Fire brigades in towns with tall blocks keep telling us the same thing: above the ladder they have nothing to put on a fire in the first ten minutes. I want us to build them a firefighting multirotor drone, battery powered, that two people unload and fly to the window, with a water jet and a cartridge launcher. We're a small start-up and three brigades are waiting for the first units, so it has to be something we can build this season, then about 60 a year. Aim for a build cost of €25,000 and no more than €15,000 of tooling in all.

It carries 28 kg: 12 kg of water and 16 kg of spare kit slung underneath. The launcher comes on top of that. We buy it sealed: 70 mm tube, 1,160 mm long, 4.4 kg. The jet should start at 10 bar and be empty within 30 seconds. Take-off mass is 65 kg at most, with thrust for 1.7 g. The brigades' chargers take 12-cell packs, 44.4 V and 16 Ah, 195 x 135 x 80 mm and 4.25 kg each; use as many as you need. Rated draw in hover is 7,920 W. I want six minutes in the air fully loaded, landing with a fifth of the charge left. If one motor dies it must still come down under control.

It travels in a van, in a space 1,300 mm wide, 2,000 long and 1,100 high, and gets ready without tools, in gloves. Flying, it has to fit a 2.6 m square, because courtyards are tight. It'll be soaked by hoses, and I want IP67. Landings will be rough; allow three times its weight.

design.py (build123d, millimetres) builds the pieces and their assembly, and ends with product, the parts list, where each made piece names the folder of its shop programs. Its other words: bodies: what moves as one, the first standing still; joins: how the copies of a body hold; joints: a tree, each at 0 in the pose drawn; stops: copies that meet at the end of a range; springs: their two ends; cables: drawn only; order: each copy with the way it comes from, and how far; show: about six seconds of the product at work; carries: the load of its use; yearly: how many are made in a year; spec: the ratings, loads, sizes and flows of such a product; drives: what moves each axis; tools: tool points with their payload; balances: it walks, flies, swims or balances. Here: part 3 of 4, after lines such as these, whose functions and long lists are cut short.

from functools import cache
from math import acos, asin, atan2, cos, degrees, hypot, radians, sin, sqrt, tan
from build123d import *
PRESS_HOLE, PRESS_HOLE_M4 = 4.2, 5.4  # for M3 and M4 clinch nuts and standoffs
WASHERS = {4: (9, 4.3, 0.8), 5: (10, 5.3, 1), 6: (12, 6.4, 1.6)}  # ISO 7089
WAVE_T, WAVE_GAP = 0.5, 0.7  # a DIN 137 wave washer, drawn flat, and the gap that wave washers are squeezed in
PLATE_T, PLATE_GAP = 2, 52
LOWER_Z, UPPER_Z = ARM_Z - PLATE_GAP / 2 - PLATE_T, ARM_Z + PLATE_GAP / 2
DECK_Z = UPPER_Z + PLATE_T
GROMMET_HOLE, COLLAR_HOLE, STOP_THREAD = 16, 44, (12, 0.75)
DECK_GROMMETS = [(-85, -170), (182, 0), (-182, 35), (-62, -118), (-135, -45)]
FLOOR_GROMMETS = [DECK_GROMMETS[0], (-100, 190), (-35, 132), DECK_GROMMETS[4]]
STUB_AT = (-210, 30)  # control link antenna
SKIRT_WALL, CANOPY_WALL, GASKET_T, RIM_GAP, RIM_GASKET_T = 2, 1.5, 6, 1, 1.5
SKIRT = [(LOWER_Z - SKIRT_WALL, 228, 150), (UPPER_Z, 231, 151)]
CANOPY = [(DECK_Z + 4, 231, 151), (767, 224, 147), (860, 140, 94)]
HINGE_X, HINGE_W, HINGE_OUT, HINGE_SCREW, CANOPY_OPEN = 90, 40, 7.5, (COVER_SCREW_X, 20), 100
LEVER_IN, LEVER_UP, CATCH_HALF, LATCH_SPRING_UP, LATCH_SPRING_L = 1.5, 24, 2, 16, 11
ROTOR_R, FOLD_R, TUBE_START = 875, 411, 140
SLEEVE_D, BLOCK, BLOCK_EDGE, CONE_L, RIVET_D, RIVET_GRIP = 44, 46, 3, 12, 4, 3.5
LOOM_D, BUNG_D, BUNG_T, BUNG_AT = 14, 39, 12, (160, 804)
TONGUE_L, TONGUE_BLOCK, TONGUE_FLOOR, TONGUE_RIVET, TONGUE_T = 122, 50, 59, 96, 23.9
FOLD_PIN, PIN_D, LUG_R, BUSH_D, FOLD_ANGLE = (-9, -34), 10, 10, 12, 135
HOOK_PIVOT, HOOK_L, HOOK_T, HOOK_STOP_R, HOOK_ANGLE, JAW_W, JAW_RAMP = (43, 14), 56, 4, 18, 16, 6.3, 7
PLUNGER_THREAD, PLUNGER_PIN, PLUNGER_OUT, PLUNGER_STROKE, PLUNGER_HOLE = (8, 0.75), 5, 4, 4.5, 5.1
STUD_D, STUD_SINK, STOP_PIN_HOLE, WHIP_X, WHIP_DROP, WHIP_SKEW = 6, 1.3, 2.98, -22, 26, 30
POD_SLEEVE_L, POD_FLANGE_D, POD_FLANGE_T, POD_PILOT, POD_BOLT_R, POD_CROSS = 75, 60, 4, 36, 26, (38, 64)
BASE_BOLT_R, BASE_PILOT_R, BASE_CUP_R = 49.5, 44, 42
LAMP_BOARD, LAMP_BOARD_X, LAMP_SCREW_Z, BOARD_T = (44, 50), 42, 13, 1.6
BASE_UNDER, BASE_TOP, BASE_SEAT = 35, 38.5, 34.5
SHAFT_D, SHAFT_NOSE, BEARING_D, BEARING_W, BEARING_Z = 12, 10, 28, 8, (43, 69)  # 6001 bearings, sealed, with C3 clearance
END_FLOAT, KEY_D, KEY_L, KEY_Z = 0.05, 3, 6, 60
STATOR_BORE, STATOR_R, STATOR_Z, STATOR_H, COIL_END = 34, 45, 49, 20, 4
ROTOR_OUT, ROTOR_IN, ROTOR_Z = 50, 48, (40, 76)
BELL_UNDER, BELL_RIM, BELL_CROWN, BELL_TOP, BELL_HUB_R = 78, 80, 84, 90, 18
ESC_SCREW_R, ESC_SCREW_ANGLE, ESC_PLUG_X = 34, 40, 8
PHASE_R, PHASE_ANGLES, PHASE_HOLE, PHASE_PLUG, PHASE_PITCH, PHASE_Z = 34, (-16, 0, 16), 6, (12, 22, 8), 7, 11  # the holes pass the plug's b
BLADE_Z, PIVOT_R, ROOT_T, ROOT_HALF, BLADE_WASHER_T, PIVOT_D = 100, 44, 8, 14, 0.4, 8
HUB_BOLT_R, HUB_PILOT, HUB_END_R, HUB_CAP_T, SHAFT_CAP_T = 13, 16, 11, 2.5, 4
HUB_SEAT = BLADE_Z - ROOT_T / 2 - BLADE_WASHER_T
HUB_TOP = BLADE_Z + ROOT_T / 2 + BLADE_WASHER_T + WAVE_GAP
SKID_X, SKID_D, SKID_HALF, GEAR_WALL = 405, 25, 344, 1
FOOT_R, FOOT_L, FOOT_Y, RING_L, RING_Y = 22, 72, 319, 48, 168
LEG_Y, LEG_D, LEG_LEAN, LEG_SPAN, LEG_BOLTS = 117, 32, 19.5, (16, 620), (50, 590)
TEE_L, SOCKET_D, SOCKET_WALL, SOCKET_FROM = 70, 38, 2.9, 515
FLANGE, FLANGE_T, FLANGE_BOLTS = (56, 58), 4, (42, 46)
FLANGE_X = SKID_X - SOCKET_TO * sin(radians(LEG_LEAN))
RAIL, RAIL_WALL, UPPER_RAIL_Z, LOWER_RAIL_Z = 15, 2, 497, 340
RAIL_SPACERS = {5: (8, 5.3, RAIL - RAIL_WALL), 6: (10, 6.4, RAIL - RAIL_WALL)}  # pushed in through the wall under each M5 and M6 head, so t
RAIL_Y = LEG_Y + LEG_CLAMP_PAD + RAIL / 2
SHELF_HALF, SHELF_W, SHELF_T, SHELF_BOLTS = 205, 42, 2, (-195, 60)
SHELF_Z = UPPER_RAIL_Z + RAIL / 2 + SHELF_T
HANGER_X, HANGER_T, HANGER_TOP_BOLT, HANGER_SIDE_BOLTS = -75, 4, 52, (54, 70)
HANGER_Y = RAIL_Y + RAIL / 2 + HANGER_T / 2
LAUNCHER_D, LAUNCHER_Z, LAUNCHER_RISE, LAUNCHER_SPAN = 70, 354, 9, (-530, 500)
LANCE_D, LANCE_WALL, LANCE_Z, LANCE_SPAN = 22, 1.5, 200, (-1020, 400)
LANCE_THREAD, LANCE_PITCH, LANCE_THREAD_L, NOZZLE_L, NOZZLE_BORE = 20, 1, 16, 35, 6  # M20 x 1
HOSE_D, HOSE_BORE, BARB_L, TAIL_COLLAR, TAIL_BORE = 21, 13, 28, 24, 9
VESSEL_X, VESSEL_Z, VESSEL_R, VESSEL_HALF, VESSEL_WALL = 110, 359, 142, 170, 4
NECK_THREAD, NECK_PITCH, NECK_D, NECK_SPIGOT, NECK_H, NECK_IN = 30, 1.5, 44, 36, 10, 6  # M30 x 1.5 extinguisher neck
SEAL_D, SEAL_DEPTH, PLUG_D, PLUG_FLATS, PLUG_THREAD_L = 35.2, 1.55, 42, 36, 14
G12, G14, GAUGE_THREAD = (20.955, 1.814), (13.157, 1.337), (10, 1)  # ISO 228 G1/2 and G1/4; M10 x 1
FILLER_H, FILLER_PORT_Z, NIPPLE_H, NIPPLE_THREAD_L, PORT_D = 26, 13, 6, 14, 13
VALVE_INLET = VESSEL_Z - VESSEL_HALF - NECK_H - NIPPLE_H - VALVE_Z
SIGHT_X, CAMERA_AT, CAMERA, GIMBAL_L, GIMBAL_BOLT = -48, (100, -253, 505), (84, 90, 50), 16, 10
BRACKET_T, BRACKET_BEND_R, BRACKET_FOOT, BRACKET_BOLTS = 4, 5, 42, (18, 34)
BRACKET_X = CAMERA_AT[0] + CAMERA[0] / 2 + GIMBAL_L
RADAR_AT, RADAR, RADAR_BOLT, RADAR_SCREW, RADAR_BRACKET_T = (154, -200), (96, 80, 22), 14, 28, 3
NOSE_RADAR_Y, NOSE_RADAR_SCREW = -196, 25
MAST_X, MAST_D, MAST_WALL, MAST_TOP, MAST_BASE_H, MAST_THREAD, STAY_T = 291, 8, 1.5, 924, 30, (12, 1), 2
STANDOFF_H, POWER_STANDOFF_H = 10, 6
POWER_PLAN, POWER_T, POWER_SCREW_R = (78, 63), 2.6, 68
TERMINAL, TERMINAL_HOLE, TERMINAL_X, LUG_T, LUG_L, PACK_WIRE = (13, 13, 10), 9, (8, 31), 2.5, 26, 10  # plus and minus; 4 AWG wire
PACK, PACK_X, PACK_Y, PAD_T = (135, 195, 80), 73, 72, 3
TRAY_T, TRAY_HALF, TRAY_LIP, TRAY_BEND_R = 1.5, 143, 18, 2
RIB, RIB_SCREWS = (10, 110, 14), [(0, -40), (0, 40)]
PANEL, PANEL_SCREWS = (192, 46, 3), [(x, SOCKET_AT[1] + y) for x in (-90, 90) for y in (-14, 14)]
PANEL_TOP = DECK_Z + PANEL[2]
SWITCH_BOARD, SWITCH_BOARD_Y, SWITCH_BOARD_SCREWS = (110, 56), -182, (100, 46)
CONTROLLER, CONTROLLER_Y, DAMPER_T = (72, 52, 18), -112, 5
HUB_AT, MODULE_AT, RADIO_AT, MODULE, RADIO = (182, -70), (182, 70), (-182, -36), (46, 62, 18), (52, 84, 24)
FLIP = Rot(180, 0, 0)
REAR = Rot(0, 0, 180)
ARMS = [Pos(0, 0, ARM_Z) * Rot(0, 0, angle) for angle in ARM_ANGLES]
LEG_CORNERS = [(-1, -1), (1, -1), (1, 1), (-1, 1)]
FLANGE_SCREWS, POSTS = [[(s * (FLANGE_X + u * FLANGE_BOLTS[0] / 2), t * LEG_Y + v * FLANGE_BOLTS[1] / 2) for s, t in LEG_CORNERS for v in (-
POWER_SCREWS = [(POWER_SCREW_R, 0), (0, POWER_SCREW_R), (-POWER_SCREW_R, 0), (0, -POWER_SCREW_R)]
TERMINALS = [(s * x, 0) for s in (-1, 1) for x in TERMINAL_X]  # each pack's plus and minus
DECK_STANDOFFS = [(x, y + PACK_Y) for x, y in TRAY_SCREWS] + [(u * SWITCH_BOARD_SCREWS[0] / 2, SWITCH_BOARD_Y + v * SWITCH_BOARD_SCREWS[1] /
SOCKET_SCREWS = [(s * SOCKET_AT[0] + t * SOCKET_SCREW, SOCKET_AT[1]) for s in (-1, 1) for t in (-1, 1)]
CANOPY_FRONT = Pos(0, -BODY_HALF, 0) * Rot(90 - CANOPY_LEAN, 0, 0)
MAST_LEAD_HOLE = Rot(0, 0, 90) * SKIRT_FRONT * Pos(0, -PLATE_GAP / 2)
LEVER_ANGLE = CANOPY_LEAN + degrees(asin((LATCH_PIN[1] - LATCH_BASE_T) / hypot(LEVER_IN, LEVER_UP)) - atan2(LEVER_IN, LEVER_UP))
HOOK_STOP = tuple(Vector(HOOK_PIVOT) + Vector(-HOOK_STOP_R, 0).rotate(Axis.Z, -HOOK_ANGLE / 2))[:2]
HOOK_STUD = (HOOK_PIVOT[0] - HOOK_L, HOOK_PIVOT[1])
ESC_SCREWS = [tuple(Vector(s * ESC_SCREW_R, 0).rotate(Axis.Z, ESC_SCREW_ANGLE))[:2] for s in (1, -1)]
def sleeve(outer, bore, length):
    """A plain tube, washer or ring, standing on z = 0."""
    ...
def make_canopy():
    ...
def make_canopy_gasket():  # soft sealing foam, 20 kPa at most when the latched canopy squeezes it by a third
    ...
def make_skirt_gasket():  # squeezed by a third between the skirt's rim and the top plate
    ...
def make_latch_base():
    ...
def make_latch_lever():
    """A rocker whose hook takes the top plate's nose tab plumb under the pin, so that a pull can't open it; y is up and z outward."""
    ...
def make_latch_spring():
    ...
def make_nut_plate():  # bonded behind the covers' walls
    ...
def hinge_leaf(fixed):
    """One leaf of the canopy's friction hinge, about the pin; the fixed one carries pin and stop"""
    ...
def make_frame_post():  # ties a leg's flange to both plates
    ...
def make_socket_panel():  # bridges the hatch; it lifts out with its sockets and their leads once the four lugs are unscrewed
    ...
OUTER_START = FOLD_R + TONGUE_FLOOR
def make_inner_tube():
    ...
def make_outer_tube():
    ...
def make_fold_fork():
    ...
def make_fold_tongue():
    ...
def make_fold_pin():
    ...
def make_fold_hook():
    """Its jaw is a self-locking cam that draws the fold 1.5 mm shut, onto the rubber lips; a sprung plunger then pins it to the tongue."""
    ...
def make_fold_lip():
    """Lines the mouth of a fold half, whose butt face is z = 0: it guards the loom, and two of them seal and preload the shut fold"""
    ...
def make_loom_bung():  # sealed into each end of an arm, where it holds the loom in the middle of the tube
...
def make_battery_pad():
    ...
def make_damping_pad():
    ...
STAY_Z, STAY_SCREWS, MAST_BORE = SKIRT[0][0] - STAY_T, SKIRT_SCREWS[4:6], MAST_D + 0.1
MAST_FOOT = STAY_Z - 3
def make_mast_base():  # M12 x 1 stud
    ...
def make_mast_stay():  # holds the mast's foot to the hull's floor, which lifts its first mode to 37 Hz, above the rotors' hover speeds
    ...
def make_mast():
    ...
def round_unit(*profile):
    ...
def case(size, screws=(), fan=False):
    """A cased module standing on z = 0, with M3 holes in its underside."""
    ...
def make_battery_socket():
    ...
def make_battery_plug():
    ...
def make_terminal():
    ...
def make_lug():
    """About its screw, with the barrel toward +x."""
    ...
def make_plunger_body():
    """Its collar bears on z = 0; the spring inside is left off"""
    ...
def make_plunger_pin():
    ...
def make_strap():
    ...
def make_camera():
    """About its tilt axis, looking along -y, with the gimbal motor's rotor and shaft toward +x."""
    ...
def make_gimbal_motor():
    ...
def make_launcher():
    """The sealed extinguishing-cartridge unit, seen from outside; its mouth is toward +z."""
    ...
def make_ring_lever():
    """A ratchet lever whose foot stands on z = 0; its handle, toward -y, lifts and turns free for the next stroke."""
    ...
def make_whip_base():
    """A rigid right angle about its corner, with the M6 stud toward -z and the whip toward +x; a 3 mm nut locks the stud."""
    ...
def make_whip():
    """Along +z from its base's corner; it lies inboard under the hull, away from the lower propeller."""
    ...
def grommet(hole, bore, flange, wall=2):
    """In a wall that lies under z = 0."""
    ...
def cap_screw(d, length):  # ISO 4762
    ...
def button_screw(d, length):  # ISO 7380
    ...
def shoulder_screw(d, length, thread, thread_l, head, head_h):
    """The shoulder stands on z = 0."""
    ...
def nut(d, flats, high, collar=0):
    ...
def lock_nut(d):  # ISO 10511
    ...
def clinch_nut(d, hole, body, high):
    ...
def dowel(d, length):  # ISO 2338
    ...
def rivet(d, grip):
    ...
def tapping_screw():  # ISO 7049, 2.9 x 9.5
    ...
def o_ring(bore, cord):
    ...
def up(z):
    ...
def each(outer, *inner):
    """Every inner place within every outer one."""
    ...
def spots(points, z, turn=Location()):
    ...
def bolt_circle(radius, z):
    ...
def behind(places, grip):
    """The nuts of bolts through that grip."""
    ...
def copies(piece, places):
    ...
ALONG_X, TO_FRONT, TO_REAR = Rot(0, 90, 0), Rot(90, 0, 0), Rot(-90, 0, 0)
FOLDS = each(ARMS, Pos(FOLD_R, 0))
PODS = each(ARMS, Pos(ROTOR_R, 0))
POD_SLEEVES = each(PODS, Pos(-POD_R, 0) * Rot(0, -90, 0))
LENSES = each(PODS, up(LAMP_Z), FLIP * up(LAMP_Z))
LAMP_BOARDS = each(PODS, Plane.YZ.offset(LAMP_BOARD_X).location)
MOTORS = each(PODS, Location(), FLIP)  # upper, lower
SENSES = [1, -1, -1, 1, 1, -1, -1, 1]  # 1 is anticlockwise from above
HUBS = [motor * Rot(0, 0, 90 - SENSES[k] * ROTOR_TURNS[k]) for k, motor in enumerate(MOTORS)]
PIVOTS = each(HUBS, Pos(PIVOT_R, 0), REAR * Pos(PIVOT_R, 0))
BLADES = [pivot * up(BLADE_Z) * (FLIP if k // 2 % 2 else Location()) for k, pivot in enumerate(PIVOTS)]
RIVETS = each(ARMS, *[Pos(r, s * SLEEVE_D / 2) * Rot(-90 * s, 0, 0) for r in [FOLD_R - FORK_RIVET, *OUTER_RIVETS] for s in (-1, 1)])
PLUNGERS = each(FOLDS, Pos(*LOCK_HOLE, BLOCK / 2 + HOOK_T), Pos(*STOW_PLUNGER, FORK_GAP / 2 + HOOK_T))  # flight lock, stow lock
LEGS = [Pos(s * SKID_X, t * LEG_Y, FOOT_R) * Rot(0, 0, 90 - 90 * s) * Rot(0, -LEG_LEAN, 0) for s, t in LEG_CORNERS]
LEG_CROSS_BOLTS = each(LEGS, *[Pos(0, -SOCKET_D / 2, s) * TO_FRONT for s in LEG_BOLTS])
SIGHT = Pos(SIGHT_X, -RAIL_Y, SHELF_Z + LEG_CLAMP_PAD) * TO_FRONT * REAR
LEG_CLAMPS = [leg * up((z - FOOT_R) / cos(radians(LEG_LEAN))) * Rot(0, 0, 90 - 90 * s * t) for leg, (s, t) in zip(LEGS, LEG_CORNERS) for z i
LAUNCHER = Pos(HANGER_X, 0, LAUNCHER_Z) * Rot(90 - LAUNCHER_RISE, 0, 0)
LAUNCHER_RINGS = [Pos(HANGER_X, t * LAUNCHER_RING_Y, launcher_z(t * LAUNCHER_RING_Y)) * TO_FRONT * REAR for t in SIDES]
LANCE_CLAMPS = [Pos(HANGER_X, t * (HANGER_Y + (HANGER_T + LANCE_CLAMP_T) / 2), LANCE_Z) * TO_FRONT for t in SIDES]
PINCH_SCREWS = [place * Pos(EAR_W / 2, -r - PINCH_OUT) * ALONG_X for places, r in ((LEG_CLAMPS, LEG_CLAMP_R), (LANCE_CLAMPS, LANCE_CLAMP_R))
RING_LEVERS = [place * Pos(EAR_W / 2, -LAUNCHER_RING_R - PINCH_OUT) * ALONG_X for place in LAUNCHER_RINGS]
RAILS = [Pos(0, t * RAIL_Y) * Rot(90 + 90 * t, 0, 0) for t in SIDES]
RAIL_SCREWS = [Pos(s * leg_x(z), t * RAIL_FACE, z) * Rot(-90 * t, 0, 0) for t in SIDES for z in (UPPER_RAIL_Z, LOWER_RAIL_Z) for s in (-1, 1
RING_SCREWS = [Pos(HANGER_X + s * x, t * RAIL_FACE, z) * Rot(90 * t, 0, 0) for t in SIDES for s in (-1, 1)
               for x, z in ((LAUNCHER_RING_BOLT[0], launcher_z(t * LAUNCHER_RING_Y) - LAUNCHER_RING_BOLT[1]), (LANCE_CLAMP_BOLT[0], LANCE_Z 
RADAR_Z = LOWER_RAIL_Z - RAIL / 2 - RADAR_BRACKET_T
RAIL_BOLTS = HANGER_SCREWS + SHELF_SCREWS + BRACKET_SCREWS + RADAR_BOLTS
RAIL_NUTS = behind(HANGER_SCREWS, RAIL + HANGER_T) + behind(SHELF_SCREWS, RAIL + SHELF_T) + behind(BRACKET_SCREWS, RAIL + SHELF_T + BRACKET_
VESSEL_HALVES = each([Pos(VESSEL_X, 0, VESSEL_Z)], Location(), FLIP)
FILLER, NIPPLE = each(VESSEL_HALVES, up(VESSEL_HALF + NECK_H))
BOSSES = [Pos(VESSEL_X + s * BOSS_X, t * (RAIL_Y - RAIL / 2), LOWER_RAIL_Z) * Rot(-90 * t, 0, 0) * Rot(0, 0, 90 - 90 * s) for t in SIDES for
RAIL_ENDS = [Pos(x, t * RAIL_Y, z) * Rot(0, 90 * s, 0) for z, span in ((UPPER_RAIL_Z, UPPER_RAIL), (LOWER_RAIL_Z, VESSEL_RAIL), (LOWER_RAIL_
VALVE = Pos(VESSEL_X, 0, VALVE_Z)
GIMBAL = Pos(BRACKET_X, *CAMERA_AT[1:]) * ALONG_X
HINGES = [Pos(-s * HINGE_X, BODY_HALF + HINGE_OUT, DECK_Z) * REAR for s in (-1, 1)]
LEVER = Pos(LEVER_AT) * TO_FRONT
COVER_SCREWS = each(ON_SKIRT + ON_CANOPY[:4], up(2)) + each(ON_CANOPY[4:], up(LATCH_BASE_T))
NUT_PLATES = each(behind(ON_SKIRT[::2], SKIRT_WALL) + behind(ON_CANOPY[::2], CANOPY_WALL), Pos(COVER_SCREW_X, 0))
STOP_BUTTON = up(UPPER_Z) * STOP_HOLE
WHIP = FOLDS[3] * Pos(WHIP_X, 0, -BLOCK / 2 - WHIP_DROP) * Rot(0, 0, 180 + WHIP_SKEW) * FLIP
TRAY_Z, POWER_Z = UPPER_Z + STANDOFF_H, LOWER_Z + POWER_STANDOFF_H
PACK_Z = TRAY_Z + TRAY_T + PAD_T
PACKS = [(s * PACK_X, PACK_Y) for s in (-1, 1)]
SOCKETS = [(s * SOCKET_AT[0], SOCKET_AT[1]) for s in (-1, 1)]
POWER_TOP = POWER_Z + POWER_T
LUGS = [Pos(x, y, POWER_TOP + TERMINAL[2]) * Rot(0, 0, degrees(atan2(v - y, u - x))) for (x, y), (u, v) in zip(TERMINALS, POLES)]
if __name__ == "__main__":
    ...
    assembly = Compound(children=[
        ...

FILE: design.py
        *copies(grommet(GROMMET_HOLE, 12, 20), spots(DECK_GROMMETS, DECK_Z) + spots(FLOOR_GROMMETS, LOWER_Z) + [up(UPPER_Z) * MAST_LEAD_HOLE]),  # Grommet
        up(UPPER_Z - RIM_GASKET_T) * make_skirt_gasket(),  # Skirt gasket-1
        up(DECK_Z) * make_canopy_gasket(),  # Canopy gasket-1
        up(CANOPY[0][0]) * make_canopy(),  # Canopy-1
        *copies(hinge_leaf(True), HINGES),  # Hinge fixed leaf
        *copies(hinge_leaf(False), HINGES),  # Hinge moving leaf
        up(CANOPY[0][0]) * CANOPY_FRONT * make_latch_base(),  # Latch base-1
        LEVER * make_latch_lever(),  # Latch lever-1
        LEVER * Pos(-18, 0) * ALONG_X * dowel(3, 36),  # Latch pin-1
        LEVER * Pos(0, LATCH_SPRING_UP, LEVER_IN - LATCH_SPRING_L) * make_latch_spring(),  # Latch spring-1
        *copies(button_screw(3, 8), COVER_SCREWS),  # Cover screw
        *copies(make_nut_plate(), NUT_PLATES),  # Nut plate

        *copies(make_inner_tube(), each(ARMS, Pos(TUBE_START, 0) * ALONG_X)),  # Inner tube
        *copies(make_fold_fork(), FOLDS),  # Fold fork
        *copies(make_fold_tongue(), FOLDS),  # Fold tongue
        *copies(round_unit((5.01, 1), (9, 1), (9, 0), (6.025, 0), (6.025, -11), (5.01, -11)), each(FOLDS, *[Pos(FOLD_PIN) * side * up(TONGUE_T / 2) for side in (Location(), FLIP)])),  # Fold bush
        *copies(make_fold_pin(), each(FOLDS, Pos(*FOLD_PIN, BLOCK / 2))),  # Fold pin
        *copies(sleeve(*WASHERS[6]), each(FOLDS, Pos(*FOLD_PIN, -BLOCK / 2) * FLIP)),  # Fold washer
        *copies(lock_nut(6), each(FOLDS, Pos(*FOLD_PIN, -BLOCK / 2 - WASHERS[6][2]) * FLIP)),  # Fold nut
        *copies(make_fold_hook(), each(FOLDS, Pos(*HOOK_PIVOT, BLOCK / 2))),  # Fold hook
        *copies(sleeve(12, 6.4, WAVE_T), each(FOLDS, Pos(*HOOK_PIVOT, BLOCK / 2 + HOOK_T))),  # Hook wave washer
        *copies(shoulder_screw(STUD_D, STUD_SINK + HOOK_T + WAVE_GAP, 5, 7, 11, 3), each(FOLDS, *[Pos(*at, BLOCK / 2 - STUD_SINK) for at in (HOOK_STUD, HOOK_PIVOT)])),  # Hook screw
        *copies(dowel(3, 10), each(FOLDS, Pos(*HOOK_STOP, BLOCK / 2 - 6.5))),  # Hook stop pin
        *copies(make_plunger_body(), PLUNGERS),  # Plunger body
        *copies(make_plunger_pin(), PLUNGERS),  # Plunger pin
        *copies(make_fold_lip(), each(FOLDS, ALONG_X, REAR * ALONG_X)),  # Fold lip
        *copies(make_loom_bung(), each(ARMS, *[Pos(r, 0) * ALONG_X for r in BUNG_AT])),  # Loom bung
        *copies(make_outer_tube(), each(ARMS, Pos(OUTER_START, 0) * ALONG_X)),  # Outer tube
        *copies(rivet(RIVET_D, RIVET_GRIP), RIVETS),  # Sleeve rivet
        *copies(make_pod_sleeve(), POD_SLEEVES),  # Pod sleeve
        *copies(cap_screw(4, 12), each(POD_SLEEVES, *bolt_circle(POD_BOLT_R, POD_FLANGE_T))),  # Pod screw
        *copies(make_pod_housing(), PODS),  # Pod housing
        *copies(make_lens(), LENSES[:4]),  # Green lens
        *copies(make_lens(), LENSES[4:]),  # Red lens
        *copies(make_lamp_board(), LAMP_BOARDS),  # Lamp board
        *copies(tapping_screw(), each(LAMP_BOARDS, *[Pos(0, s * LAMP_SCREW_Z) * FLIP for s in (1, -1)])),  # Lamp screw

        *copies(make_motor_base(), MOTORS),  # Motor base
        *copies(cap_screw(4, 12), each(MOTORS, *bolt_circle(BASE_BOLT_R, BASE_SEAT))),  # Motor screw
        *copies(sleeve(BEARING_D, 17.6, BEARING_W), each(MOTORS, *map(up, BEARING_Z))),  # Bearing outer ring
        *copies(sleeve(17.1, SHAFT_D, BEARING_W), each(MOTORS, *map(up, BEARING_Z))),  # Bearing inner ring
        *copies(make_bearing_spacer(), each(MOTORS, up(BEARING_Z[0] + BEARING_W))),  # Bearing spacer
        *copies(sleeve(18, 12.1, 1), each(MOTORS, up(BASE_TUBE_TOP))),  # Bell shim
        *copies(make_motor_shaft(), MOTORS),  # Motor shaft
        *copies(make_stator(), each(MOTORS, up(STATOR_Z))),  # Stator
        *copies(dowel(KEY_D, KEY_L), each(MOTORS, REAR * Pos(BASE_WAIST / 2, 0, KEY_Z) * ALONG_X)),  # Stator key
        *copies(make_magnet_ring(), each(MOTORS, up(ROTOR_Z[0]))),  # Magnet ring
        *copies(make_motor_bell(), HUBS),  # Motor bell
        *copies(make_shaft_cap(), each(MOTORS, up(BELL_TOP))),  # Shaft cap
        *copies(cap_screw(5, 12), each(MOTORS, up(BELL_TOP + SHAFT_CAP_T))),  # Shaft screw
        *copies(make_speed_controller(), each(MOTORS, up(BASE_UNDER))),  # Speed controller
        *copies(cap_screw(3, 8), each(MOTORS, *spots(ESC_SCREWS, BASE_UNDER - 4, FLIP))),  # Controller screw
        *copies(make_phase_plug(), each(MOTORS, Pos(ESC_PLUG_X, 0, PHASE_Z))),  # Phase plug
        *copies(grommet(PHASE_HOLE, 3.5, 8, BASE_TOP - BASE_UNDER), each(MOTORS, *[Rot(0, 0, a) * Pos(PHASE_R, 0, BASE_TOP) for a in PHASE_ANGLES])),  # Phase grommet
        *copies(make_hub(), each(HUBS, up(BELL_TOP))),  # Hub
        *copies(make_hub_cap(), each(HUBS, up(HUB_TOP))),  # Hub cap
        *copies(button_screw(4, 25), each(HUBS, *bolt_circle(HUB_BOLT_R, HUB_TOP + HUB_CAP_T))),  # Hub screw
        *copies(shoulder_screw(PIVOT_D, 12, 6, 11, 13, 5.5), each(PIVOTS, up(HUB_SEAT))),  # Blade bolt
        *copies(nut(6, 10, 3), each(PIVOTS, up(BELL_TOP) * FLIP)),  # Blade nut
        *copies(sleeve(20, 8.2, BLADE_WASHER_T), each(PIVOTS, up(HUB_SEAT), up(BLADE_Z + ROOT_T / 2))),  # Blade washer
        *copies(sleeve(16, 8.4, WAVE_GAP), each(PIVOTS, up(HUB_TOP - WAVE_GAP))),  # Blade wave washer
        *copies(make_blade_ccw(), [place for k, place in enumerate(BLADES) if SENSES[k // 2] > 0]),  # Blade CCW
        *copies(make_blade_cw(), [place for k, place in enumerate(BLADES) if SENSES[k // 2] < 0]),  # Blade CW

        *copies(make_leg_flange(), spots([(s * FLANGE_X, t * LEG_Y) for s, t in LEG_CORNERS], LOWER_Z - FLANGE_T)),  # Leg flange
        *copies(clinch_nut(4, PRESS_HOLE_M4, 7.9, 2), spots(FLANGE_SCREWS, LOWER_Z + PLATE_T)),  # Flange clinch nut
        *copies(cap_screw(4, 10), spots(FLANGE_SCREWS, LOWER_Z - FLANGE_T, FLIP)),  # Flange screw
        *copies(make_frame_post(), spots(POSTS, LOWER_Z + PLATE_T)),  # Frame post
        *copies(cap_screw(4, 16), spots(POSTS, LOWER_Z - FLANGE_T, FLIP)),  # Flange bolt
        *copies(make_leg_socket(), each(LEGS, up(SOCKET_FROM))),  # Leg socket
        *copies(make_leg(), each(LEGS, up(LEG_SPAN[0]))),  # Leg
        *copies(make_tee(), LEGS),  # Tee
        *copies(button_screw(4, 45), LEG_CROSS_BOLTS),  # Leg bolt
        *copies(lock_nut(4), behind(LEG_CROSS_BOLTS, SOCKET_D)),  # Leg nut
        *copies(make_skid(), spots([(s * SKID_X, SKID_HALF) for s in (-1, 1)], FOOT_R, TO_FRONT)),  # Skid
        *copies(make_foot(), [Pos(s * SKID_X, t * FOOT_Y, FOOT_R) * Rot(-90 * t, 0, 0) for s, t in LEG_CORNERS]),  # Foot
        *copies(make_skid_ring(), spots([(s * SKID_X, t * RING_Y) for s, t in LEG_CORNERS], FOOT_R, TO_FRONT)),  # Skid ring

        *copies(make_leg_clamp(), LEG_CLAMPS),  # Leg clamp
        *copies(cap_screw(4, 16), PINCH_SCREWS),  # Pinch screw
        *copies(make_upper_rail(), each([up(UPPER_RAIL_Z)], *RAILS)),  # Upper rail
        *copies(make_vessel_rail(), each([up(LOWER_RAIL_Z)], *RAILS)),  # Vessel rail
        *copies(make_stay_rail(), each([up(LOWER_RAIL_Z)], *RAILS)),  # Stay rail
        *copies(make_rail_plug(), RAIL_ENDS),  # Rail plug
        *copies(sleeve(*RAIL_SPACERS[5]), behind(RAIL_SCREWS, 0)),  # Rail spacer
        *copies(sleeve(*WASHERS[5]), RAIL_SCREWS),  # Rail screw washer
        *copies(cap_screw(5, 25), each(RAIL_SCREWS, up(WASHERS[5][2]))),  # Rail screw
        *copies(make_shelf(), each([up(SHELF_Z - SHELF_T / 2)], *RAILS)),  # Shelf
        Pos(HANGER_X, -HANGER_Y, LANCE_Z) * TO_FRONT * make_front_hanger(),  # Front hanger-1
        Pos(HANGER_X, HANGER_Y, LANCE_Z) * TO_FRONT * make_rear_hanger(),  # Rear hanger-1
        *copies(cap_screw(4, 30), RAIL_BOLTS),  # Rail bolt
        *copies(sleeve(*WASHERS[4]), RAIL_NUTS),  # Rail nut washer
        *copies(lock_nut(4), each(RAIL_NUTS, up(WASHERS[4][2]))),  # Rail nut
        *copies(make_launcher_ring(), LAUNCHER_RINGS),  # Launcher ring
        *copies(make_ring_lever(), RING_LEVERS),  # Ring lever
        *copies(make_lance_clamp(), LANCE_CLAMPS),  # Lance clamp
        *copies(cap_screw(4, 12), RING_SCREWS),  # Ring screw
        LAUNCHER * make_launcher(),  # Launcher-1
        LAUNCHER * up(LAUNCHER_SPAN[1]) * round_unit((0, 0), (34.9, 0), (34.9, 50), (33, 52), (30, 52), (30, 47), (0, 47)),  # Launcher cap-1

        *copies(make_vessel_half(), VESSEL_HALVES),  # Vessel half
        VESSEL_HALVES[0] * make_backing_ring(),  # Backing ring-1
        *copies(make_vessel_neck(), each(VESSEL_HALVES, up(VESSEL_HALF))),  # Vessel neck
        *copies(make_vessel_boss(), BOSSES),  # Vessel boss
        *copies(sleeve(*RAIL_SPACERS[6]), each(BOSSES, up(RAIL_WALL))),  # Vessel spacer
        *copies(sleeve(*WASHERS[6]), each(BOSSES, up(RAIL))),  # Vessel washer

        *copies(cap_screw(6, 25), each(BOSSES, up(RAIL + WASHERS[6][2]))),  # Vessel screw
        *copies(o_ring(30, 2), each([FILLER, NIPPLE], up(-SEAL_DEPTH / 2))),  # Neck seal
        FILLER * make_filler_head(),  # Filler head-1
        FILLER * Pos(0, PLUG_FLATS / 2, FILLER_PORT_Z) * TO_REAR * round_unit((0, -8), (5, -8), (5, 0), (7, 0), (7, 8), (15, 9), (15, 20), (13.5, 20), (13.5, 19), (0, 19)),  # Gauge-1
        FILLER * Pos(0, -PLUG_FLATS / 2, FILLER_PORT_Z) * TO_FRONT * round_unit((4, -9), (G14[0] / 2, -9), (G14[0] / 2, 0), (10, 0), (10, 12), (7, 13), (7, 20), (6, 21), (7, 23), (7, 30), (4, 30)),  # Fill coupling-1
        NIPPLE * make_outlet_nipple(),  # Outlet nipple-1
        VALVE * make_valve_case(),  # Valve case-1
        VALVE * make_valve_ball(),  # Valve ball-1
        Pos(HOSE_ENDS[0]) * make_hose(),  # Hose-1
        *copies(sleeve(HOSE_D + 2, HOSE_D - 0.6, BARB_L - 4), [Pos(end) * TO_REAR * up(1) for end in HOSE_ENDS]),  # Hose ferrule
        Pos(HANGER_X, LANCE_SPAN[1], LANCE_Z) * TO_REAR * make_hose_tail(),  # Hose tail-1
        Pos(HANGER_X, LANCE_SPAN[1], LANCE_Z) * TO_FRONT * make_lance(),  # Lance-1
        Pos(HANGER_X, LANCE_SPAN[0], LANCE_Z) * TO_FRONT * make_nozzle(),  # Nozzle-1

        SIGHT * round_unit((0, -78), (14, -78), (16, -76), (16, 12), (25, 18), (25, 36), (21, 36), (21, 31), (0, 31)),  # Sight-1
        SIGHT * up(31) * round_unit((0, 0), (20, 0), (20, 2), (14, 4.5), (7, 6), (0, 6.5)),  # Sight lens-1
        Pos(BRACKET_X, -RAIL_Y, SHELF_Z) * make_camera_bracket(),  # Camera bracket-1
        GIMBAL * make_gimbal_motor(),  # Gimbal motor-1
        Pos(CAMERA_AT) * make_camera(),  # Camera-1
        Pos(RADAR_AT[0], -RAIL_Y, RADAR_Z) * make_radar_bracket(),  # Radar bracket-1
        Pos(*RADAR_AT, RADAR_Z) * FLIP * case(RADAR, (-RADAR_SCREW, RADAR_SCREW)),  # Height radar-1
        *copies(button_screw(3, 10), [GIMBAL * Pos(0, s * GIMBAL_BOLT, BRACKET_T) for s in (-1, 1)] + spots([(RADAR_AT[0] + s * RADAR_SCREW, RADAR_AT[1]) for s in (-1, 1)], RADAR_Z + RADAR_BRACKET_T)),  # Sensor screw
        Pos(0, NOSE_RADAR_Y, LOWER_Z + PLATE_T) * case((70, 20, 46), (-NOSE_RADAR_SCREW, NOSE_RADAR_SCREW)),  # Obstacle radar-1
        Pos(MAST_X, 0, DECK_Z) * make_mast_base(),  # Mast base-1
        up(STAY_Z) * make_mast_stay(),  # Mast stay-1
        Pos(MAST_X, 0, UPPER_Z) * FLIP * nut(MAST_THREAD[0], 18, 6),  # Mast nut-1
        Pos(MAST_X, 0, MAST_FOOT) * make_mast(),  # Mast-1
        Pos(MAST_X, 0, MAST_TOP) * round_unit((0, 0), (4.05, 0), (4.05, -22), (6.5, -22), (8, -2), (28, 0), (31, 3), (31, 17), (28, 21), (16, 23), (0, 23.5)),  # Satellite antenna-1
        WHIP * make_whip_base(),  # Whip base-1
        WHIP * ALONG_X * make_whip(),  # Whip antenna-1
        Pos(*STUB_AT, SKIRT[0][0]) * FLIP * round_unit((0, -10), (3, -10), (3, 0), (5, 0), (5, 8), (3, 12), (3, 50), (0, 52)),  # Stub antenna-1
        *copies(nut(6, 10, 3), [Pos(*STUB_AT, LOWER_Z + PLATE_T), FOLDS[3] * Pos(WHIP_X, 0, -BLOCK / 2) * FLIP]),  # Antenna nut

        *copies(sleeve(PRESS_HOLE, 3, POWER_STANDOFF_H), spots(POWER_SCREWS, LOWER_Z)),  # Short standoff
        *copies(sleeve(PRESS_HOLE, 3, STANDOFF_H), spots(DECK_STANDOFFS, UPPER_Z)),  # Deck standoff
        up(LOWER_Z + PLATE_T) * make_insulator(),  # Insulator-1
        up(POWER_Z) * make_power_board(),  # Power board-1
        *copies(make_terminal(), spots(TERMINALS, POWER_TOP)),  # Power terminal
        *copies(make_lug(), LUGS),  # Ring lug
        *copies(cap_screw(6, 10), each(LUGS, up(LUG_T))),  # Terminal screw
        Pos(0, SWITCH_BOARD_Y, TRAY_Z) * make_switch_board(),  # Switch board-1
        *copies(button_screw(3, 6), spots(POWER_SCREWS, POWER_Z + POWER_T) + spots(DECK_STANDOFFS[:4], TRAY_Z + TRAY_T) + spots(DECK_STANDOFFS[4:], TRAY_Z + BOARD_T)),  # Standoff screw
        Pos(0, PACK_Y, TRAY_Z) * make_battery_tray(),  # Battery tray-1
        Pos(0, PACK_Y, TRAY_Z + TRAY_T) * make_battery_pad(),  # Battery pad-1
        Pos(0, PACK_Y, TRAY_Z + TRAY_T) * make_battery_rib(),  # Battery rib-1
        *copies(tapping_screw(), each([Pos(0, PACK_Y)], *spots(RIB_SCREWS, TRAY_Z, FLIP))),  # Rib screw
        *copies(case(PACK), spots(PACKS, PACK_Z)),  # Battery
        *copies(make_strap(), spots(PACKS, TRAY_Z)),  # Battery strap
        up(DECK_Z) * make_socket_panel(),  # Socket panel-1
        *copies(make_battery_socket(), spots(SOCKETS, PANEL_TOP)),  # Battery socket
        *copies(button_screw(3, 8), spots(SOCKET_SCREWS, PANEL_TOP + 3) + spots(PANEL_SCREWS, PANEL_TOP)),  # Socket screw
        *copies(make_battery_plug(), spots(SOCKETS, PANEL_TOP + 12)),  # Battery plug
        Pos(0, CONTROLLER_Y, DECK_Z) * make_damping_pad(),  # Damping pad-1
        Pos(0, CONTROLLER_Y, DECK_Z + DAMPER_T) * case(CONTROLLER),  # Flight controller-1
        Pos(*HUB_AT, DECK_Z) * case(MODULE),  # Bus hub-1
        Pos(*MODULE_AT, DECK_Z) * case(MODULE),  # Power module-1
        Pos(*RADIO_AT, DECK_Z) * case(RADIO, fan=True),  # Radio-1
        STOP_BUTTON * round_unit((0, -19), (5, -19), (5, -12), (6, -12), (6, 0), (8.5, 0), (8.5, 2), (7.5, 3), (5.5, 3), (5.5, 6), (0, 7)),  # Stop button-1
        STOP_BUTTON * up(-SKIRT_WALL) * FLIP * nut(STOP_THREAD[0], 15, 2.5),  # Stop button nut-1
    ])


# ---------------------------------------------------------------- product
def tags(piece, count=1, set_no=0):
    """The names of one set of a piece's copies."""
    return [f"{piece}-{set_no * count + k + 1}" for k in range(count)]


def kit(set_no, counts):
    return [name for piece, count in counts.items() for name in tags(piece, count, set_no)]


def joined(firsts, seconds, how):
    """Shares the firsts out evenly among the seconds."""
    return [[a, seconds[k * len(seconds) // len(firsts)], how] for k, a in enumerate(firsts)]


def point(place, *local):
    return [round(v, 3) for v in (place * Pos(*local or (0, 0, 0))).position]


def way(place, *local):
    return [round(v, 5) for v in (place * Pos(*local or (0, 0, 1))).position - place.position]


def put(names, source, travel):
    return {"put": names, "from": list(source), "travel": travel}


def fit(names, places, travel):
    """Screws and nuts come in along their own axes, one step for each direction."""
    steps = {}
    for name, place in zip(names, places):
        steps.setdefault(tuple(way(place)), []).append(name)
    return [put(group, source, travel) for source, group in steps.items()]


def built(name, first, steps, source, travel):
    return [{"group": name, "steps": [{"put": first}, *steps]}, put(["@" + name], source, travel)]


def made(material, finish, *names):
    return {name: {"folder": name.lower().replace(" ", "_"), "material": material, "finish": finish} for name in names}


def standard(size, *names):
    return {name: {"bought": size, "material": "stainless steel 304", "finish": "blackened steel"} for name in names}


def unit(what, material, finish, grams, *threads):
    return {"bought": what, "material": material, "finish": finish, "grams": grams, **({"threads": list(threads)} if threads else {})}


def thread(male, d, pitch, start, end):
    return {"male": male, "d": d, "pitch": pitch, "from": list(start), "to": list(end)}


def hinge(name, on, at, axis, span=None, **more):
    return {"name": name, "type": "hinge", "on": on, "moves": name, "at": at, "axis": list(axis), **({"range": span} if span else {}), **more}


def cable(d, finish, *corners, body="frame"):
    """Straights and bends of three diameters through the corners; a body's name among them holds for those that follow."""
    path, through = [], []
    for corner in corners:
        if isinstance(corner, str):
            body = corner
        else:
            path.append((body, Vector(*corner)))
    for k, (owner, here) in enumerate(path):
        came = (here - path[k - 1][1] if k else path[1][1] - here).normalized()
        goes = (path[k + 1][1] - here).normalized() if k + 1 < len(path) else came
        cut = 3.1 * d * tan(radians(came.get_angle(goes)) / 2)
        marks = [(here - came * cut, came), (here + goes * cut, goes)] if cut > 0.5 else [(here, goes)]
        through += [[owner, [round(v, 2) for v in at], [round(v, 3) for v in heading]] for at, heading in marks]
    return {"d": d, "finish": finish, "through": [a for a, b in zip(through, through[1:]) if (Vector(*a[1]) - Vector(*b[1])).length > 1] + through[-1:]}


ABOVE, BELOW, AHEAD, ASTERN, PORT = (0, 0, 1), (0, 0, -1), (0, -1, 0), (0, 1, 0), (1, 0, 0)
AL6061, AL7075, AL5052 = "aluminium 6061-T6", "aluminium 7075-T6", "aluminium 5052-H32"
ANODISED, PLASTIC, CARBON, RUBBER, RED_WIRE, VESSEL_RED = "#353537 anodised aluminium", "#303032 plastic", "#424244 plastic", "black rubber", "red plastic", "#b3161b paint"
ARM_NAMES = [f"{end} arm" for end in ("front right", "front left", "rear left", "rear right")]
HOOK_NAMES = [name.replace("arm", "hook") for name in ARM_NAMES]
PLUNGER_NAMES = [name.replace("arm", kind + " lock") for name in ARM_NAMES for kind in ("flight", "stow")]
ROTOR_NAMES = [name.replace("arm", level + " rotor") for name in ARM_NAMES for level in ("upper", "lower")]
BLADE_NAMES = [name.replace("rotor", "blade " + which) for name in ROTOR_NAMES for which in "ab"]
BLADE_TAGS = [f"Blade {'CCW' if sense > 0 else 'CW'}-{k // 2 * 2 + j}" for k, sense in enumerate(SENSES) for j in (1, 2)]
MOTOR_KIT = "frameless outrunner motor 9020, 36 slots, 42 magnets, 90 rpm/V, 44.4 V, 47 A rated, 80 A peak"
VALVE_UNIT = "motorised angle ball valve G1/2 to 13 mm hose, 16 bar, PTFE seats, two-wire gear motor 12 V 5 W that returns shut"
CAMERA_UNIT = "30x zoom camera and rangefinder on a tilt gimbal motor with encoder, 12 V 8 W"
HINGE_UNIT, LAUNCHER_UNIT, SIGHT_UNIT = "friction torque hinge 40 mm, 1 N m, with stop", "sealed launcher with dry-powder extinguishing cartridge, 70 mm, 12 V", "aiming camera, 12 V 2 W"
WHIP_UNIT = "whip antenna 240 mm for the video link, on a rigid right-angle base with M6 stud"
PLUNGER_UNIT = "mini index plunger M8 x 0.75, hardened 5 mm pin, with return spring 5 to 12 N"
PLUG_THREAD = thread(True, NECK_THREAD, NECK_PITCH, (0, 0, -3), (0, 0, -PLUG_THREAD_L))
END_THREAD = thread(True, LANCE_THREAD, LANCE_PITCH, (0, 0, -3), (0, 0, -LANCE_THREAD_L))

# Screws in tapped holes and clinch nuts go in with thread locker; the M4 bolts through legs and rails act as pins, their lock nuts only snug.
# Motor bases, controllers and pod sleeves are bedded in liquid gasket
# The ring levers are worked by hand, so their studs have a nylon patch in place of thread locker
pieces = {
    **made(AL6061, ANODISED, "Lower plate", "Upper plate", "Root clamp", "Root cap", "Socket panel", "Nut plate", "Pod sleeve", "Pod housing", "Motor base", "Motor bell", "Leg flange", "Leg socket", "Leg clamp", "Upper rail",
           "Vessel rail", "Stay rail", "Shelf", "Front hanger", "Rear hanger", "Launcher ring", "Lance clamp", "Radar bracket", "Mast base", "Mast stay", "Lance", "Filler head", "Outlet nipple"),
    **made(AL7075, ANODISED, "Inner tube", "Outer tube", "Fold fork", "Fold tongue", "Fold hook", "Hub", "Hub cap", "Shaft cap", "Leg", "Skid", "Mast"),
    **made(AL6061, "aluminium", "Frame post"),
    **made(AL7075, "aluminium", "Bearing spacer"),
    **made(AL5052, "aluminium", "Backing ring"),
    **made(AL5052, ANODISED, "Battery tray", "Camera bracket"),
    **made(AL5052, VESSEL_RED, "Vessel half"),
    **made(AL6061, VESSEL_RED, "Vessel neck", "Vessel boss"),
    **made("stainless steel 303", "stainless steel", "Motor shaft"),
    **made("stainless steel 420", "stainless steel", "Fold pin"),
    **made("stainless steel 304", "stainless steel", "Latch spring"),
    **made("brass C360", "brass", "Nozzle", "Hose tail"),
    **made("PC-ABS V0", "#f5323a plastic", "Canopy"),
    **made("PC-ABS V0", "#232324 plastic", "Skirt"),
    **made("PA12", PLASTIC, "Latch base", "Latch lever", "Tee", "Battery rib"),
    **made("foam", "black foam", "Canopy gasket", "Skirt gasket", "Loom bung", "Battery pad", "Damping pad", "Skid ring", "Foot"),
    **made("rubber EPDM", RUBBER, "Fold lip"),
    **made("PET", "white plastic", "Insulator"),
    **made("FR4", "green plastic", "Lamp board", "Power board", "Switch board"),
    "Green lens": {"folder": "lens", "material": "PC", "finish": "#14f03c plastic"},  # both lenses are translucent
    "Red lens": {"folder": "lens", "material": "PC", "finish": "#f02818 plastic"},
    **standard("ISO7380 M3x6", "Standoff screw"),
    **standard("ISO7380 M3x8", "Cover screw", "Socket screw"),
    **standard("ISO7380 M3x10", "Skirt screw", "Sensor screw"),
    **standard("ISO7380 M4x25", "Hub screw"),
    **standard("ISO7380 M4x45", "Leg bolt"),
    **standard("ISO4762 M3x8", "Controller screw"),
    **standard("ISO4762 M4x12", "Pod screw", "Motor screw", "Ring screw"),
    **standard("ISO4762 M4x10", "Flange screw", "Deck screw"),
    **standard("ISO4762 M4x16", "Pinch screw", "Flange bolt"),
    **standard("ISO4762 M4x30", "Rail bolt"),
    **standard("ISO4762 M4x40", "Root bolt"),
    **standard("ISO4762 M5x12", "Shaft screw"),
    **standard("ISO4762 M5x25", "Rail screw"),
    **standard("ISO4762 M6x10", "Terminal screw"),
    **standard("ISO4762 M6x25", "Vessel screw"),
    **standard("TAPPING 2.9x9.5", "Lamp screw", "Rib screw"),
    **standard("ISO10511 M4", "Leg nut", "Rail nut"),
    **standard("ISO7040 M6", "Fold nut"),
    **standard("ISO4035 M6", "Antenna nut", "Blade nut"),
    **standard("ISO4035 M12x1", "Mast nut"),
    **standard("ISO7089 M4", "Rail nut washer"),
    **standard("ISO7089 M5", "Rail screw washer"),
    **standard("ISO7089 M6", "Fold washer", "Vessel washer"),
    **standard("DIN137 M6", "Hook wave washer"),
    **standard("ISO2338 3x6", "Stator key"),
    **standard("ISO2338 3x10", "Hook stop pin"),
    **standard("ISO2338 3x36", "Latch pin"),
    **standard("ISO2338 4x6", "Clamp dowel"),
    **standard("ISO2338 4x10", "Tube dowel"),
    "Sleeve rivet": {"bought": f"RIVET {RIVET_D}x{RIVET_GRIP}", "material": AL5052, "finish": ANODISED},
    "Clinch nut": {"bought": "CLINCH M3"},
    "Flange clinch nut": {"bought": "CLINCH M4"},
    "Short standoff": {"bought": f"STANDOFF M3x{POWER_STANDOFF_H}"},
    "Deck standoff": {"bought": f"STANDOFF M3x{STANDOFF_H}"},
    "Bearing inner ring": {"bought": "BEARING 6001"},
    "Bearing outer ring": {"bought": "BEARING 6001"},
    "Neck seal": {"bought": "ORING 30x2", "material": "rubber EPDM"},
    "Stop button": unit("sealed latching push-button switch 12 mm, two normally closed contacts, 24 V 1 A", "PA6", "#c01818 plastic", 8, thread(True, *STOP_THREAD, (0, 0, 0), (0, 0, -12))),
    "Stop button nut": unit("panel nut M12 x 0.75", "brass C360", "chrome", 2, thread(False, *STOP_THREAD, (0, 0, 0), (0, 0, 2.5))),
    "Plunger body": unit(PLUNGER_UNIT, "stainless steel 304", "stainless steel", 3, thread(True, *PLUNGER_THREAD, (0, 0, 0), (0, 0, 0.2 - HOOK_T))),
    "Plunger pin": unit(PLUNGER_UNIT, "stainless steel 304", "stainless steel", 6),
    "Rail plug": unit("ribbed end plug for square tube 15 x 15 x 2", "HDPE", PLASTIC, 1),
    "Rail spacer": unit("round spacer 5.3 x 8 x 13", AL6061, "aluminium", 1),
    "Vessel spacer": unit("round spacer 6.4 x 10 x 13", AL6061, "aluminium", 1.6),
    "Blade wave washer": unit("wave spring washer 8.4 x 16, 1.6 high when free, 150 N at 0.7", "stainless steel 304", "stainless steel", 0.4),  # brakes a blade with about 200 N mm
    "Phase grommet": unit("silicone wire grommet 3.5 x 6", "silicone", RUBBER, 0.1),
    "Bell shim": unit("shim ring DIN 988 12 x 18 x 1", "stainless steel 304", "stainless steel", 1),
    "Blade washer": unit("PTFE washer 8.2 x 20 x 0.4", "PTFE", "white plastic", 0.3),
    "Fold bush": unit("flanged bronze bush, PTFE lined, 10 x 12 x 12, 250 MPa static", "phosphor bronze", "bronze", 4.5),
    "Blade bolt": unit("shoulder screw ISO 7379 8 x 12, M6", "stainless steel 304", "blackened steel", 12, thread(True, 6, 1, (0, 0, 0), (0, 0, -11))),
    "Hook screw": unit("low-head shoulder screw 6 x 6, M5", "stainless steel 304", "stainless steel", 4, thread(True, 5, 0.8, (0, 0, 0), (0, 0, -7))),
    "Ring lever": unit("ratchet clamping lever 45 mm, M4 x 16 stud with nylon patch", "PA6", "#f0a818 plastic", 12, thread(True, 4, 0.7, (0, 0, 0), (0, 0, -16))),
    "Arm collar": unit("rubber grommet 40 x 44 x 2", "rubber EPDM", RUBBER, 3),
    "Grommet": unit("membrane cable grommet 12 x 16 x 2", "rubber EPDM", RUBBER, 1),
    "Vent membrane": unit("vent membrane 70 mm on a polyester backing with an adhesive rim, IP67, 5 l/min a cm2 at 70 mbar", "PET", "white plastic", 1),
    "Hinge fixed leaf": unit(HINGE_UNIT, "stainless steel 304", "blackened steel", 20),
    "Hinge moving leaf": unit(HINGE_UNIT, "stainless steel 304", "blackened steel", 16),
    "Stator": unit(MOTOR_KIT, "copper", "copper", 440),
    "Magnet ring": unit(MOTOR_KIT, "mild steel S235", "#3c3c3e paint", 190),
    "Speed controller": unit("potted sensorless speed controller, 60 V 80 A, PWM and enable inputs, with 12 V lamp output", AL6061, ANODISED, 90),
    "Phase plug": unit("keyed three-pole motor plug, 60 A, 90 A peak", "PA6", "#f0a818 plastic", 4),
    "Blade CCW": unit("folding carbon propeller blade 41 inch, anticlockwise", "PA6-GF30", CARBON, 85),
    "Blade CW": unit("folding carbon propeller blade 41 inch, clockwise", "PA6-GF30", CARBON, 85),
    "Launcher": unit(LAUNCHER_UNIT, AL6061, ANODISED, 4300),
    "Launcher cap": unit(LAUNCHER_UNIT, AL6061, "aluminium", 100),
    "Gauge": unit("extinguisher pressure gauge 25 bar, M10 x 1", "stainless steel 304", "stainless steel", 25, thread(True, *GAUGE_THREAD, (0, 0, 0), (0, 0, -8))),
    "Fill coupling": unit("quick coupling G1/4 with check valve and 14 bar burst disc", "stainless steel 304", "stainless steel", 40, thread(True, *G14, (0, 0, 0), (0, 0, -9))),
    "Valve case": unit(VALVE_UNIT, "stainless steel 304", PLASTIC, 430, thread(False, *G12, (0, 0, VALVE_INLET), (0, 0, VALVE_INLET - NIPPLE_THREAD_L - 1))),
    "Valve ball": unit(VALVE_UNIT, "stainless steel 304", "stainless steel", 50),
    "Hose": {**unit("braided rubber hose 13 x 21, 16 bar", "rubber EPDM", "#a8a8aa plastic", 230), "tube": HOSE_D},
    "Hose ferrule": unit("crimp ferrule for 21 mm hose", "brass C260", "copper", 15),
    "Sight": unit(SIGHT_UNIT, AL6061, ANODISED, 160),
    "Sight lens": unit(SIGHT_UNIT, "glass", "#b8b8bc plastic", 12),
    "Gimbal motor": unit(CAMERA_UNIT, AL6061, ANODISED, 45, *[thread(False, 3, 0.5, (0, s * GIMBAL_BOLT, 0), (0, s * GIMBAL_BOLT, -8)) for s in (-1, 1)]),
    "Camera": unit(CAMERA_UNIT, AL6061, CARBON, 340),
    "Height radar": unit("24 GHz height radar, CAN, 12 V 2 W", "PC", PLASTIC, 130, *[thread(False, 3, 0.5, (s * RADAR_SCREW, 0, 0), (s * RADAR_SCREW, 0, 8)) for s in (-1, 1)]),
    "Obstacle radar": unit("77 GHz obstacle radar, CAN, 12 V 2 W", "PC", PLASTIC, 70, *[thread(False, 3, 0.5, (s * NOSE_RADAR_SCREW, 0, 0), (s * NOSE_RADAR_SCREW, 0, 8)) for s in (-1, 1)]),
    "Satellite antenna": unit("GNSS antenna and compass puck, CAN, 5 V", "ASA", PLASTIC, 50),
    "Whip base": unit(WHIP_UNIT, "PC", "#1c1c2c plastic", 8, thread(True, 6, 1, (0, 0, 3 - WHIP_DROP), (0, 0, -WHIP_DROP - 8))),
    "Whip antenna": unit(WHIP_UNIT, "PC", "#1c1c2c plastic", 22),
    "Stub antenna": unit("stub antenna 2.4 GHz, M6 bulkhead", "TPU", PLASTIC, 8, thread(True, 6, 1, (0, 0, 0), (0, 0, -10))),
    "Battery": unit("lithium polymer battery pack 12S 44.4 V 16 Ah 25C, with protection board, fuse and thermistor", "PC", "#2a3140 plastic", 4250),
    "Battery strap": {**unit("hook-and-loop battery strap 25 mm", "fabric", "black fabric", 14), "flexible": True},
    "Battery socket": unit("keyed anti-spark panel socket QS12, 250 A, 500 A peak", "PA6", "#f0a818 plastic", 45),
    "Battery plug": unit("keyed anti-spark plug QS12, 250 A, 500 A peak", "PA6", "#f0a818 plastic", 45),
    "Power terminal": unit("solder-in power terminal 13 x 13, M6, 250 A", "brass C360", "chrome", 12, thread(False, 6, 1, (0, 0, TERMINAL[2]), (0, 0, 1))),
    "Ring lug": unit("crimp ring lug 25 mm2, M6", "copper", "chrome", 9),
    "Flight controller": unit("flight controller with inertial sensors and barometer, eight PWM and three isolated outputs, 5 V 3 W", AL6061, ANODISED, 85),
    "Bus hub": unit("CAN bus hub, 5 V", AL6061, ANODISED, 45),
    "Power module": unit("fused power module and battery monitor, 44.4 V in, two 5 V 3 A and 12 V 5 A out", AL6061, ANODISED, 70),
    "Radio": unit("control and video radio with fan, 12 V 8 W", AL6061, ANODISED, 110),
}
for name, threads in {
    "Vessel neck": [thread(False, NECK_THREAD, NECK_PITCH, (0, 0, NECK_H - SEAL_DEPTH), (0, 0, -NECK_IN))],
    "Filler head": [PLUG_THREAD], "Outlet nipple": [PLUG_THREAD], "Nozzle": [END_THREAD], "Hose tail": [END_THREAD],
    "Lance": [thread(False, LANCE_THREAD, LANCE_PITCH, (0, 0, a), (0, 0, b)) for a, b in ((0, LANCE_TAP), (LANCE_L, LANCE_L - LANCE_TAP))],
}.items():
    pieces[name]["threads"] = threads

ARM_KIT = {"Fold tongue": 1, "Fold bush": 2, "Hook wave washer": 1, "Hook stop pin": 1, "Outer tube": 1, "Pod sleeve": 1, "Pod screw": 4, "Pod housing": 1, "Lamp board": 1, "Lamp screw": 2,
           "Motor base": 2, "Motor screw": 8, "Bearing outer ring": 4, "Stator": 2, "Stator key": 2, "Speed controller": 2, "Controller screw": 4, "Phase plug": 2, "Phase grommet": 6}
ROTOR_KIT = {"Motor shaft": 1, "Bearing inner ring": 2, "Bearing spacer": 1, "Bell shim": 1, "Magnet ring": 1, "Motor bell": 1, "Shaft cap": 1, "Shaft screw": 1, "Hub": 1, "Hub cap": 1,
             "Hub screw": 4, "Blade bolt": 2, "Blade nut": 2, "Blade washer": 4, "Blade wave washer": 2}
PLUNGER_KIT = {"Plunger body": 1, "Plunger pin": 1}
RAIL_TAGS = kit(0, {"Upper rail": 2, "Vessel rail": 2, "Stay rail": 2})
LENS_TAGS = tags("Green lens", 4) + tags("Red lens", 4)
bodies = {
    "frame": ["Lower plate-1"],
    **{name: kit(k, ARM_KIT) + LENS_TAGS[2 * k:2 * k + 2] + kit(2 * k + 1, {"Hook screw": 1, "Fold lip": 1, "Loom bung": 1}) + tags("Sleeve rivet", 8, k)[2:] for k, name in enumerate(ARM_NAMES)},
    **{name: tags("Fold hook", 1, k) + tags("Plunger body", 1, 2 * k) for k, name in enumerate(HOOK_NAMES)},
    **{name: tags("Plunger pin", 1, k) for k, name in enumerate(PLUNGER_NAMES)},
    **{name: kit(k, ROTOR_KIT) for k, name in enumerate(ROTOR_NAMES)},
    **{name: [tag] for name, tag in zip(BLADE_NAMES, BLADE_TAGS)},
    "canopy": ["Canopy-1", "Latch base-1", "Latch pin-1", "Latch spring-1", *tags("Hinge moving leaf", 2), *tags("Cover screw", 10)[4:], *tags("Nut plate", 5)[2:]],
    "canopy latch": ["Latch lever-1"],
    "camera tilt": ["Camera-1"],
    "valve": ["Valve ball-1"],
}


def pulled(names, share=1):
    return dict.fromkeys(names, PLUNGER_STROKE * share)


def stowed(k, share=1):
    """Arm k's hook open, and its blades folded back along it, a little outward to pass the mast."""
    pose = {HOOK_NAMES[k]: HOOK_ANGLE * share}
    for m in (2 * k, 2 * k + 1):
        pose.update({ROTOR_NAMES[m]: -12 * SENSES[m] * share, BLADE_NAMES[2 * m]: 88 * share, BLADE_NAMES[2 * m + 1]: -88 * share})
    return pose


joints = [
    *[hinge(name, "frame", point(FOLDS[k], *FOLD_PIN), BELOW, [0, FOLD_ANGLE], after={**pulled(PLUNGER_NAMES[2 * k:2 * k + 2]), **stowed(k)},
            holds_by=[f"Fold hook-{k + 1}", f"Hook screw-{2 * k + 1}"]) for k, name in enumerate(ARM_NAMES)],
    *[hinge(name, ARM_NAMES[k], point(FOLDS[k], *HOOK_PIVOT, BLOCK / 2), BELOW, [0, HOOK_ANGLE], after=pulled([PLUNGER_NAMES[2 * k]]), holds_by=[f"Plunger pin-{2 * k + 1}", f"Fold tongue-{k + 1}"])
      for k, name in enumerate(HOOK_NAMES)],
    *[{"name": name, "type": "slide", "on": "frame" if k % 2 else HOOK_NAMES[k // 2], "moves": name, "at": point(PLUNGERS[k]), "axis": list(ABOVE), "range": [0, PLUNGER_STROKE],
       "holds_by": kit(k, PLUNGER_KIT)} for k, name in enumerate(PLUNGER_NAMES)],
    *[hinge(name, ARM_NAMES[k // 2], point(MOTORS[k], 0, 0, STATOR_Z + STATOR_H / 2), (0, 0, SENSES[k]))
      for k, name in enumerate(ROTOR_NAMES)],
    *[hinge(name, ROTOR_NAMES[k // 2], point(BLADES[k]), way(PIVOTS[k]), [-90, 90], holds_by="load") for k, name in enumerate(BLADE_NAMES)],  # spinning pulls them straight
    # The hinges' friction only slows the canopy; open, it leans past its centre on their stops.
    hinge("canopy", "frame", point(HINGES[0]), (-1, 0, 0), [0, CANOPY_OPEN], after={"canopy latch": int(LEVER_ANGLE)}, holds_by=["Hinge fixed leaf-1", "Hinge moving leaf-1"]),
    hinge("canopy latch", "canopy", point(LEVER), (-1, 0, 0), [0, round(LEVER_ANGLE - 0.05, 1)]),
    hinge("camera tilt", "frame", list(CAMERA_AT), PORT, [-30, 90]),
    hinge("valve", "frame", point(VALVE), (-1, 0, 0), [0, 90]),
]

joins = [
    *joined(tags("Clinch nut", 8) + tags("Flange clinch nut", 8) + tags("Short standoff", 4), ["Lower plate-1"], "press"),
    *joined(tags("Clinch nut", 12)[8:] + tags("Deck standoff", 8), ["Upper plate-1"], "press"), *joined(tags("Clinch nut", 4, 3), ["Socket panel-1"], "press"),
    *joined(["Canopy gasket-1", "Skirt gasket-1", "Damping pad-1", "Bus hub-1", "Power module-1", "Radio-1"], ["Upper plate-1"], "glue"),  # acrylic foam tape
    ["Skirt-1", "Lower plate-1", "glue"],  # the floor is bedded in sealant round its leg windows and screw holes
    ["Vent membrane-1", "Skirt-1", "glue"],  # by its own adhesive rim
    ["Insulator-1", "Lower plate-1", "glue"], *joined(tags("Power terminal", 4), ["Power board-1"], "solder"),
    ["Flight controller-1", "Damping pad-1", "glue"], ["Battery pad-1", "Battery tray-1", "glue"], ["Latch pin-1", "Latch base-1", "glue"],
    *joined(tags("Battery strap", 2), tags("Battery", 2), "tie"), *joined(tags("Battery strap", 2), ["Battery tray-1"], "tie"),  # closed by hook and loop
    *joined(tags("Battery plug", 2), tags("Battery socket", 2), "press"), *joined(tags("Phase plug", 8), tags("Speed controller", 8), "press"),  # sprung contacts, pulled by hand
    *joined(tags("Nut plate", 2), ["Skirt-1"], "glue"), *joined(tags("Nut plate", 5)[2:], ["Canopy-1"], "glue"),
    # The inner tubes need no join at their roots: four bolts draw each saddle shut. A dowel there, and rivets in reamed holes, set before the glue cures, keep the rotor axes upright.
    *joined(tags("Clamp dowel", 8), tags("Root clamp", 4), "press"), *joined(tags("Tube dowel", 4), tags("Root cap", 4), "press"),
    *joined(tags("Inner tube", 4), tags("Fold fork", 4), "glue"), *joined(tags("Outer tube", 4), tags("Fold tongue", 4), "glue"), *joined(tags("Outer tube", 4), tags("Pod sleeve", 4), "glue"),
    *joined(tags("Fold bush", 8), tags("Fold tongue", 4), "press"), *joined(tags("Hook stop pin", 4), tags("Fold tongue", 4), "press"),
    *[join for k, (half, pipe) in enumerate((("Fold fork", "Inner tube"), ("Fold tongue", "Outer tube")))
      for join in joined(tags("Fold lip", 8)[k::2], tags(half, 4), "glue") + joined(tags("Loom bung", 8)[k::2], tags(pipe, 4), "glue")],
    *joined(LENS_TAGS, tags("Pod housing", 4), "glue"),
    *joined(tags("Stator", 8), tags("Motor base", 8), "glue"), *joined(tags("Bearing outer ring", 16), tags("Motor base", 8), "glue"),  # retaining compound for 180 C
    *joined(tags("Stator key", 8), tags("Motor base", 8), "press"),
    *joined(tags("Bearing inner ring", 16), tags("Motor shaft", 8), "press"),
    *joined(tags("Magnet ring", 8), tags("Motor bell", 8), "press"),
    *joined(tags("Leg socket", 4), tags("Leg flange", 4), "weld"),  # TIG, as are the vessel's seams
    *[join for piece in ("Tee", "Foot", "Skid ring") for join in joined(tags(piece, 4), ["Skid-1", "Skid-2", "Skid-2", "Skid-1"], "glue")],
    *joined(tags("Leg clamp", 8), tags("Leg", 4), "clamp"), ["Leg clamp-9", "Sight-1", "clamp"],
    *joined(tags("Launcher ring", 2), ["Launcher-1"], "clamp"), *joined(tags("Lance clamp", 2), ["Lance-1"], "clamp"),
    *joined(tags("Rail plug", 12), RAIL_TAGS, "press"),
    ["Vessel half-1", "Vessel half-2", "weld"], *joined(tags("Vessel half", 2), ["Backing ring-1"], "weld"),
    *joined(tags("Vessel neck", 2), tags("Vessel half", 2), "weld"), *joined(tags("Vessel boss", 4), ["Vessel half-2"], "weld"),
    *joined(tags("Hose ferrule", 2) + ["Valve case-1", "Hose tail-1"], ["Hose-1"], "crimp"),  # each ferrule squeezes the hose onto its barb
    # The wet threads are made up with anaerobic sealant, which a spanner undoes
    *joined(["Nozzle-1", "Hose tail-1"], ["Lance-1"], "glue"), *joined(["Gauge-1", "Fill coupling-1"], ["Filler head-1"], "glue"), ["Valve case-1", "Outlet nipple-1", "glue"],
    *joined(["Mast base-1", "Mast stay-1", "Satellite antenna-1"], ["Mast-1"], "glue"),
    ["Whip base-1", "Fold fork-4", "glue"],  # thread locker on its stud, which the nut then locks
]


def root_order(k):
    out, back = way(ARMS[k], 1, 0, 0), way(ARMS[k], -1, 0, 0)
    one = lambda piece, count=1: tags(piece, count, k)
    return [
        *built(f"saddle {k + 1}", one("Root clamp"), [put(one("Clamp dowel", 2), BELOW, 10)], ABOVE, 60),
        *built(f"inner arm {k + 1}", one("Fold fork"), [put(one("Inner tube"), back, 60), *fit(one("Sleeve rivet", 8)[:2], RIVETS[8 * k:], 10), put(one("Fold lip", 2)[:1], out, 10),
                                                       put(one("Loom bung", 2)[:1], back, 40)], out, 150),
        *built(f"cap {k + 1}", one("Root cap"), [put(one("Tube dowel"), ABOVE, 15)], ABOVE, 40), put(one("Root bolt", 4), BELOW, 45),
    ]


def arm_order(k):
    out, back = way(ARMS[k], 1, 0, 0), way(ARMS[k], -1, 0, 0)
    one = lambda piece, count=1: tags(piece, count, k)
    return [
        *built(f"outer arm {k + 1}", one("Fold tongue"), [put(one("Fold bush", 2)[:1] + one("Hook stop pin"), ABOVE, 25), put(one("Fold bush", 2)[1:], BELOW, 25), put(one("Outer tube"), out, 70),
                                                         put(one("Pod sleeve"), out, 80), *fit(one("Sleeve rivet", 8)[2:], RIVETS[8 * k + 2:], 10),
                                                         put(one("Loom bung", 2)[1:], out, 25), put(one("Fold lip", 2)[1:], back, 10)], out, 30),
        put(one("Fold pin"), ABOVE, 65), put(one("Fold washer"), BELOW, 15), put(one("Fold nut"), BELOW, 15),
        put(one("Fold hook"), ABOVE, 10), put(one("Hook wave washer"), ABOVE, 10), put(one("Hook screw", 2), ABOVE, 20), *[put(kit(m, PLUNGER_KIT), ABOVE, 20) for m in (2 * k, 2 * k + 1)],
        *built(f"pod {k + 1}", one("Pod housing"), [put(LENS_TAGS[2 * k:2 * k + 2], out, 20), {"put": one("Lamp board"), "path": [[3 * v for v in back], [0, 0, 60]]},
                                                    put(one("Lamp screw", 2), back, 15)], out, 15),
        *[put([screw], back, 20) for screw in one("Pod screw", 4)],
    ]
